Subject: Insulator for our outdoor capacitor terminals

We build oil-filled high-voltage power capacitors and need a bushing insulator: the hollow body that takes one live lead out through the earthed steel lid, carries the terminal, and keeps oil in and weather out. We expect to take 50,000 a year. It is a working part in a competitive product, so cost matters a good deal.

The system is 17.5 kV, 50 Hz, with 95 kV impulse and 38 kV one-minute withstand. Sites are outdoors, from -40 to 55 °C, and dirty, so we need 31 mm of creepage per kV of system voltage. Bare bodies are tested to IEC 62155 and fitted bushings to IEC 60137.

Overall height must stay within 270 mm and diameter within 115 mm, because terminals sit close together. Our fitters hold the body while placing it, so please keep it under 2 kg.

Our lid has a 46 H11 hole at the bottom of a 90° flare that opens to 58 mm. Our terminal cap has a 32.7 H11 bore, covers the top 8 mm of the body and presses a 20 x 2.5 mm O-ring on its end face. We metallise the body and solder both joints ourselves, at up to 230 °C. The lead and the oil around it need a straight passage of at least 12 mm.

Expect a 500 N side pull at the cap in service, and twice that in the type test. The terminal nut is tightened to 40 N·m, and the body may have to take all of it.

The maker will be an electrical ceramics works. Its fired sizes stray by up to 3% either way, and it can grind no more than 0.5 mm off any face.

The designer's answer:

**What has to fit in 270 mm**

The electrical figures set the shape. At 31 mm per kV, 17.5 kV needs 543 mm of path along the surface, and a body fired 3% small must still have it, so I aim for 560 mm. A plain tube would have to be over half a metre tall. The path must be folded into sheds.

Through the air, 95 kV impulse calls for about 160 mm between cap and lid. Mechanically, the worst case is the side pull at the cap, with nearly the whole height as its lever and the foot as its root. The terminal torque twists the neck.

For the material I weigh cast epoxy against porcelain. Epoxy would hold closer sizes, but soldering at 230 °C is above the softening point of ordinary grades, and dirt and sun erode its surface. Porcelain takes the solder heat, the oil and the weather, and it is the works' own trade. It is brittle and its sizes wander, so the rest of the design deals with those two faults. Against the first I also take aluminous porcelain, group C 120 of IEC 60672, because ordinary porcelain would have no strength to spare in the type test. One solid body, with no cemented flange, also leaves no joint of ours to leak.

**Folding the creepage path**

I settle on a body 240 mm high with five sheds of 100 mm diameter at 38.5 mm pitch. At this height, four sheds would need to be close to 120 mm across for the same creepage, which breaks the 115 mm limit.

Flat undersides would be simpler to turn, but five such sheds give only about 450 mm. With the same rims and slopes and nothing hollowed out beneath, the body would already weigh about 2.0 kg, and more or wider sheds to reach 543 mm would take it past the limit.

So each underside is folded too: a 7 mm rounded drip lip at the rim, a round groove, a 5 mm rib midway between lip and core, and a second groove against the core. The inner groove is 8.5 mm deep behind the rib. Its rib side leans 15° so that it opens downward, which lets a hooked tool in and glaze run out. Rain falls off the lip and the grooves stay dry. Measured along the surface from the cap's edge to the collar, the path is 561 mm.

The shed tops slope at 27° so that rain runs off, and end in a rim with a 5 mm radius. Between neighbouring sheds there is about 26 mm of height at the lip and 18 mm under the rib for the tool.

**The core**

The bore is 14 mm. Fired small, it is still 13.6 mm, and 12.1 mm straight through after the 1.5 mm allowed for its position, against the 12 mm that the lead needs. At the lid the body is 44 mm across, so the wall is (44 - 14)/2 = 15 mm. The impulse puts 95/15 = 6.3 kV/mm across it on average and 95/(7 x ln(22/7)) = 11.9 kV/mm at the bore, where the field peaks, below the roughly 20 kV/mm that porcelain test pieces stand.

Above the collar the core tapers from 44 mm to 32 mm at the neck. The bending moment falls towards the top, so the material is not needed there. A straight 44 mm core would shorten the cones and grooves and take some 25 mm off the creepage, leaving too little. Carrying the collar's 49 mm straight up would remove the notch at the foot, but it adds about 0.2 kg and costs still more creepage.

**A foot that fits whatever the kiln delivers**

The obvious way to centre the body is a spigot that fits the 46 mm hole. But 3% of 44 mm is 1.3 mm either way, and grinding can take only 0.5 mm off a face. The spigot therefore cannot locate anything. I let it hang clear: 44 mm nominal and 45.3 mm at the largest, which leaves 0.34 mm a side. A 45 mm spigot fired large would jam.

The location goes to a 90° cone between the spigot and a 49 mm collar. It sits in the lid's flare and centres a body of any size. The collar must never drop through the hole. Fired small it is 47.5 mm, so the cone still bears on a ring about 1 mm wide; a 47 mm collar fired small would fall through. The seat is ground round within 0.1 mm.

Above the seat the collar is 5.5 mm high. The wedge between it and the flare is (58 - 49)/2 = 4.5 mm high, and the customer's solder fills it. The collar then slopes back over 4 mm and meets the core with a 15 mm radius, because a sharp step there would sit where the bending is greatest.

**The neck**

The cap's bore is 32.7 mm, so the band under it finishes at 32 ±0.5 mm. That leaves 0.1 to 0.7 mm a side for solder. The kiln alone would give ±1 mm. I have the band fired at 32.5 mm nominal and ground by up to 0.5 mm a side: the largest, 33.5 mm, comes down to 32.5 mm, and the smallest, 31.5 mm, is left alone.

The top face is ground flat within 0.05 mm. Between the bore's chamfer and the 2 mm outer edge radius it leaves a land from 16 to 28 mm diameter, which holds the whole 20 x 2.5 mm O-ring.

**Making it**

Casting in a split mould fails on the grooves, which would lock the mould under every shed. Everything is round about one axis, so the works can turn the profile from a hollow clay blank, oversize for shrinkage. That needs no mould for each size and suits 50,000 a year. In return, the bore must be straight and the inside corners rounded; the shed roots have 3 mm radii.

The ends are masked before glazing. The spigot stays bare so that the body can stand on it in the kiln, and the collar and the top 8 mm of the neck stay bare for metallising. After firing, only seat, band and top face are ground.

There are no bought parts. The body is inspected and crated. The customer metallises the bare bands, solders on the cap with its O-ring and lead, lowers the seat into the flare and solders the collar. The cone is too short to set the body upright, so a jig must hold the neck during that last joint.

**Check against the brief**

- Height and diameter: met. 240 and 100 mm nominal, 247 and 103 mm fired large.
- Mass: met. About 680 cm³ at 2.45 g/cm³ is 1.67 kg. A body that shrinks less in the kiln comes out larger, not heavier.
- Creepage: met. 561 mm nominal and 544 mm fired small, against 543 mm. The margin at the small end is only 1 mm, which solder run past either joint would use up. The metallising, which the solder follows, must therefore end at the cap's edge and at the collar's upper edge.
- Impulse and one-minute withstand: to be tested. The air path is 40 mm out to the top rim, 163 mm down the rims and 23 mm on down to the lid, about 226 mm in all.
- Lid, cap, O-ring and passage: met over the whole firing scatter.
- Terminal torque: 40,000 N·mm over a section modulus of 6,200 mm³ is 6.5 MPa in the neck. Low for porcelain: even doubled for a notch it is 13 MPa, against 45 MPa allowed; to be confirmed on the fitted bushing.
- Side pull in service: to be tested. At the collar's root, 500 N x 208.5 mm over 8,280 mm³ is 12.6 MPa. With the notches I estimate 23 to 24 MPa, against 45 MPa allowed, half of the 90 at which aluminous porcelain breaks bare.
- Type test at 1,000 N: to be tested, and the weakest point of the design. I estimate 45 to 48 MPa at the collar's root, where ordinary glazed porcelain would break at about 60. Under the seat, where the body is bare and ordinary porcelain would break at about 50, I expect 47 MPa, and 50 on a body fired small. That would leave no margin, and a lid edge that presses hard on the porcelain makes it worse. The body is therefore made of aluminous porcelain, which breaks bare at about 90 MPa, 1.8 times the 50 expected. It costs more, and the works must try out its shrinkage. The test must be made in the customer's own lid, and passed in this porcelain before release.
- Solder heat, oil tightness and -40 to 55 °C: to be tested on the soldered assembly.
- Standards: to be tested, bare bodies to IEC 62155 and fitted bushings to IEC 60137.
- Cost: not costed. One piece, one material and three ground faces keep it down. Before release the works must price the body and confirm its lathe and kiln capacity for 50,000 a year.

One handling weakness remains. Loose on its 41 mm foot ring, the body tips at about 10°, and it has to leave its crate to be metallised and soldered. Before the first bodies are handled, the benches at the works and at the customer's must have stands that hold them upright. Each stand is two wooden boards. The lower has a 46 mm recess for the foot, with a hole through it for the lead; the upper, 125 mm above the foot, has a 105 mm hole round the third shed. The largest shed, 103 mm, passes through it, and the smallest, 97 mm, lets the body lean by less than 3°. The crate is to hold each body between two such boards. Neither stand nor crate is in the model yet.

design.py (build123d, millimetres) builds the pieces and their assembly, and ends with product, the parts list, where each made piece names the folder of its shop programs. Its other words: bodies: what moves as one, the first standing still; order: each copy with the way it comes from, and how far; stands: false if it is held, hung or bolted down; mounted: what a wall, door or bench holds; part_of: the larger machine; yearly: how many are made in a year; spec: the ratings, loads, sizes and flows of such a product; tools: tool points with their payload; tolerances: datums, sizes and fits that matter, by piece.

FILE: design.py
import math

from build123d import *


HEIGHT = 240
SCATTER = 0.03  # share by which a fired size strays either way, ovality included
BORE_D = 14  # passage for the sleeved lead and the fluid round it
BORE_CHAMFER = 1

# Foot: the capacitor's lid has a 46 H11 hole at the bottom of a 90 degree flare that opens to 58. The spigot hangs
# clear in the hole; the step up to the collar is a cone, the seat, which centres a body of any fired size in the flare.
SPIGOT_D, SPIGOT_H, SPIGOT_CHAMFER = 44, 15.5, 1.5
COLLAR_D, COLLAR_H, COLLAR_EDGE_R = 49, 5.5, 1.5
SHOULDER_H, SHOULDER_R = 4, 15  # the collar blends into the core, where the bending moment is greatest
SEAT_ROOT_R = 1
SEAT_FINISH = {"roundness": 0.1, "ra": 3.2}  # tried in a 90 degree ring gauge with the lid's hole
COLLAR_Z = SPIGOT_H + (COLLAR_D - SPIGOT_D) / 2
SHOULDER_Z = COLLAR_Z + COLLAR_H + SHOULDER_H

# The core tapers from the spigot's diameter to the neck's; the terminal cap, of 32.7 H11 bore, fits over the band.
NECK_D, NECK_H, NECK_EDGE_R = 32, 20, 2
BAND_H, BAND_TOLERANCE = 8, 0.5
TOP_FINISH = {"flatness": 0.05, "ra": 1.6}  # the land under the cap's O-ring

# Sheds; their heights count from the underside of the drip lip.
SHEDS, SHED_PITCH, FIRST_SHED_Z = 5, 38.5, 42
SHED_D, SHED_SLOPE = 100, 27
RIM_H, RIM_R = 11, 5
LIP_W = 7
RIB_W = 5
GROOVE_H, GROOVE_FLARE = 9.5, 15  # between rib and core, opening downward for the turning tool and the glaze
ROOT_R = 3


def core_section():
    """Half section of the hollow core with its foot and neck: radius along x, height along y."""
    bore, spigot, collar, neck = BORE_D / 2, SPIGOT_D / 2, COLLAR_D / 2, NECK_D / 2
    with BuildSketch() as core:
        Polygon((bore, 0), (spigot, 0), (spigot, SPIGOT_H), (collar, COLLAR_Z), (collar, COLLAR_Z + COLLAR_H),
                (spigot, SHOULDER_Z), (neck, HEIGHT - NECK_H), (neck, HEIGHT), (bore, HEIGHT), align=None)

        def corner(r, z):
            return core.vertices().sort_by_distance((r, z))[0]

        chamfer([corner(bore, 0), corner(bore, HEIGHT)], BORE_CHAMFER)
        chamfer(corner(spigot, 0), SPIGOT_CHAMFER)
        fillet(corner(spigot, SPIGOT_H), SEAT_ROOT_R)
        fillet(corner(collar, COLLAR_Z + COLLAR_H), COLLAR_EDGE_R)
        fillet(corner(spigot, SHOULDER_Z), SHOULDER_R)
        fillet(corner(neck, HEIGHT), NECK_EDGE_R)
    return core.sketch


def shed_section(z):
    """Half section of the shed at height z: a conical top, and under it a drip lip, a rib and two dry grooves."""
    bore, rim = BORE_D / 2, SHED_D / 2
    core = (SPIGOT_D - (SPIGOT_D - NECK_D) * (z - SHOULDER_Z) / (HEIGHT - NECK_H - SHOULDER_Z)) / 2
    rib, lip_r = (core + rim - LIP_W) / 2, LIP_W / 2
    top = RIM_H + (rim - bore) * math.tan(math.radians(SHED_SLOPE))
    with BuildSketch() as shed:
        with BuildLine():
            FilletPolyline((rim, lip_r), (rim, RIM_H), (bore, top), radius=RIM_R)
            Line((bore, top), (bore, GROOVE_H))
            tip = CenterArc((rib, lip_r), RIB_W / 2, 180 + GROOVE_FLARE, 180 - GROOVE_FLARE)  # rib
            flank = tip @ 0
            root = flank.X - (GROOVE_H - flank.Y) * math.tan(math.radians(GROOVE_FLARE))
            FilletPolyline((bore, GROOVE_H), (root, GROOVE_H), flank, radius=ROOT_R)  # inner groove
            TangentArc(tip @ 1, (rim - LIP_W, lip_r), tangent=(0, 1))
            TangentArc((rim - LIP_W, lip_r), (rim, lip_r), tangent=(0, -1))  # drip lip
        make_face()
    return Pos(0, z) * shed.sketch


def make_porcelain_body():
    core, sheds = core_section(), [shed_section(FIRST_SHED_Z + i * SHED_PITCH) for i in range(SHEDS)]
    with BuildPart() as body:
        with BuildSketch(Plane.XZ) as profile:
            add(core)
            add(sheds)
            on_core = profile.vertices().filter_by_position(Axis.X, BORE_D / 2 + BORE_CHAMFER, SPIGOT_D / 2)
            fillet(on_core.filter_by_position(Axis.Y, FIRST_SHED_Z, HEIGHT - BAND_H), ROOT_R)
        revolve(axis=Axis.Z)
    return body.part


if __name__ == "__main__":
    assembly = Compound(children=[
        Location((0, 0, 0)) * make_porcelain_body(),  # Porcelain body-1
    ])

BODY = "Porcelain body-1"
ON_FOOT = [(BORE_D + SPIGOT_D) / 4, 0, 0]
ON_SPIGOT = [SPIGOT_D / 2, 0, SPIGOT_H / 2]
ON_COLLAR = [COLLAR_D / 2, 0, COLLAR_Z + COLLAR_H / 2]
ON_BAND = [NECK_D / 2, 0, HEIGHT - BAND_H / 2]
ON_TOP = [(BORE_D + NECK_D) / 4, 0, HEIGHT]
IN_BORE = [BORE_D / 2, 0, HEIGHT / 2]


def as_fired(size):
    return [-round(size * SCATTER, 2), round(size * SCATTER, 2)]


product = {
    "name": "Porcelain capacitor bushing",
    "yearly": 50000,
    "part_of": "high-voltage power capacitor",
    "pieces": {"Porcelain body": {"folder": "porcelain_body", "material": "porcelain C 120", "finish": "#2a0d11 glaze"}},
    "bodies": {"insulator": [BODY]},
    "order": [{"put": [BODY]}],
    # The capacitor's maker metallises seat, collar and band, and solders them to lid and cap, upright in a jig.
    # The solder holds and seals; an FKM O-ring on the top face dams it, cushions the cap and is a second seal.
    "stands": False,
    "mounted": [BODY],
    # The axis runs through spigot and band, as on the grinder. Spigot, collar, bore, sheds and height stay as fired.
    "tolerances": {"Porcelain body": {
        "datums": [ON_SPIGOT, ON_BAND, ON_FOOT],
        "features": [{"at": ON_BAND, "size": [-BAND_TOLERANCE, BAND_TOLERANCE]},
                     {"at": ON_TOP, "place": max(as_fired(HEIGHT)), **TOP_FINISH},
                     {"at": ON_SPIGOT, "size": as_fired(SPIGOT_D)},
                     {"at": ON_COLLAR, "size": as_fired(COLLAR_D)},
                     {"at": IN_BORE, "size": as_fired(BORE_D), "position": 1.5}]}},
    "spec": {
        "size": [SHED_D, SHED_D, HEIGHT], "grams": 1670,
        # The porcelain carries no current: amps, ka and loss are those of the lead that the buyer fits
        "volts": 17500, "bil_kv": 95, "hz": 50, "amps": 100, "ka": 2.5, "watts_lost": 1.3,
        "use": "outdoor", "celsius": [-40, 55],
        # Both ends follow the capacitor maker's drawing, and no standard.
        "mates": [[BODY, "capacitor lid spigot 44"], [BODY, "terminal cap neck 32"]],
        # No latch frees it: collar and lead are unsoldered in a workshop
        "swap": {"pull": [0, 0, 1], "grip": BODY, "live": False, "tools": True},
        # The cantilever operating load of IEC 60137; its test takes twice this.
        "loads": [{"on": BODY, "newtons": 500, "way": [-1, 0, 0], "at": ON_BAND}],
        "terminal_newton_metres": 40,  # tightening the M16 terminal; 6.5 MPa in the neck
        # The oil fills the bore once and then stands in it, shut in by the buyer's cap
        "flows": [{"of": "dielectric oil", "bar": 1, "in": [0, 0, BORE_CHAMFER], "out": [0, 0, HEIGHT - BORE_CHAMFER], "bore": 12}],
    },
}
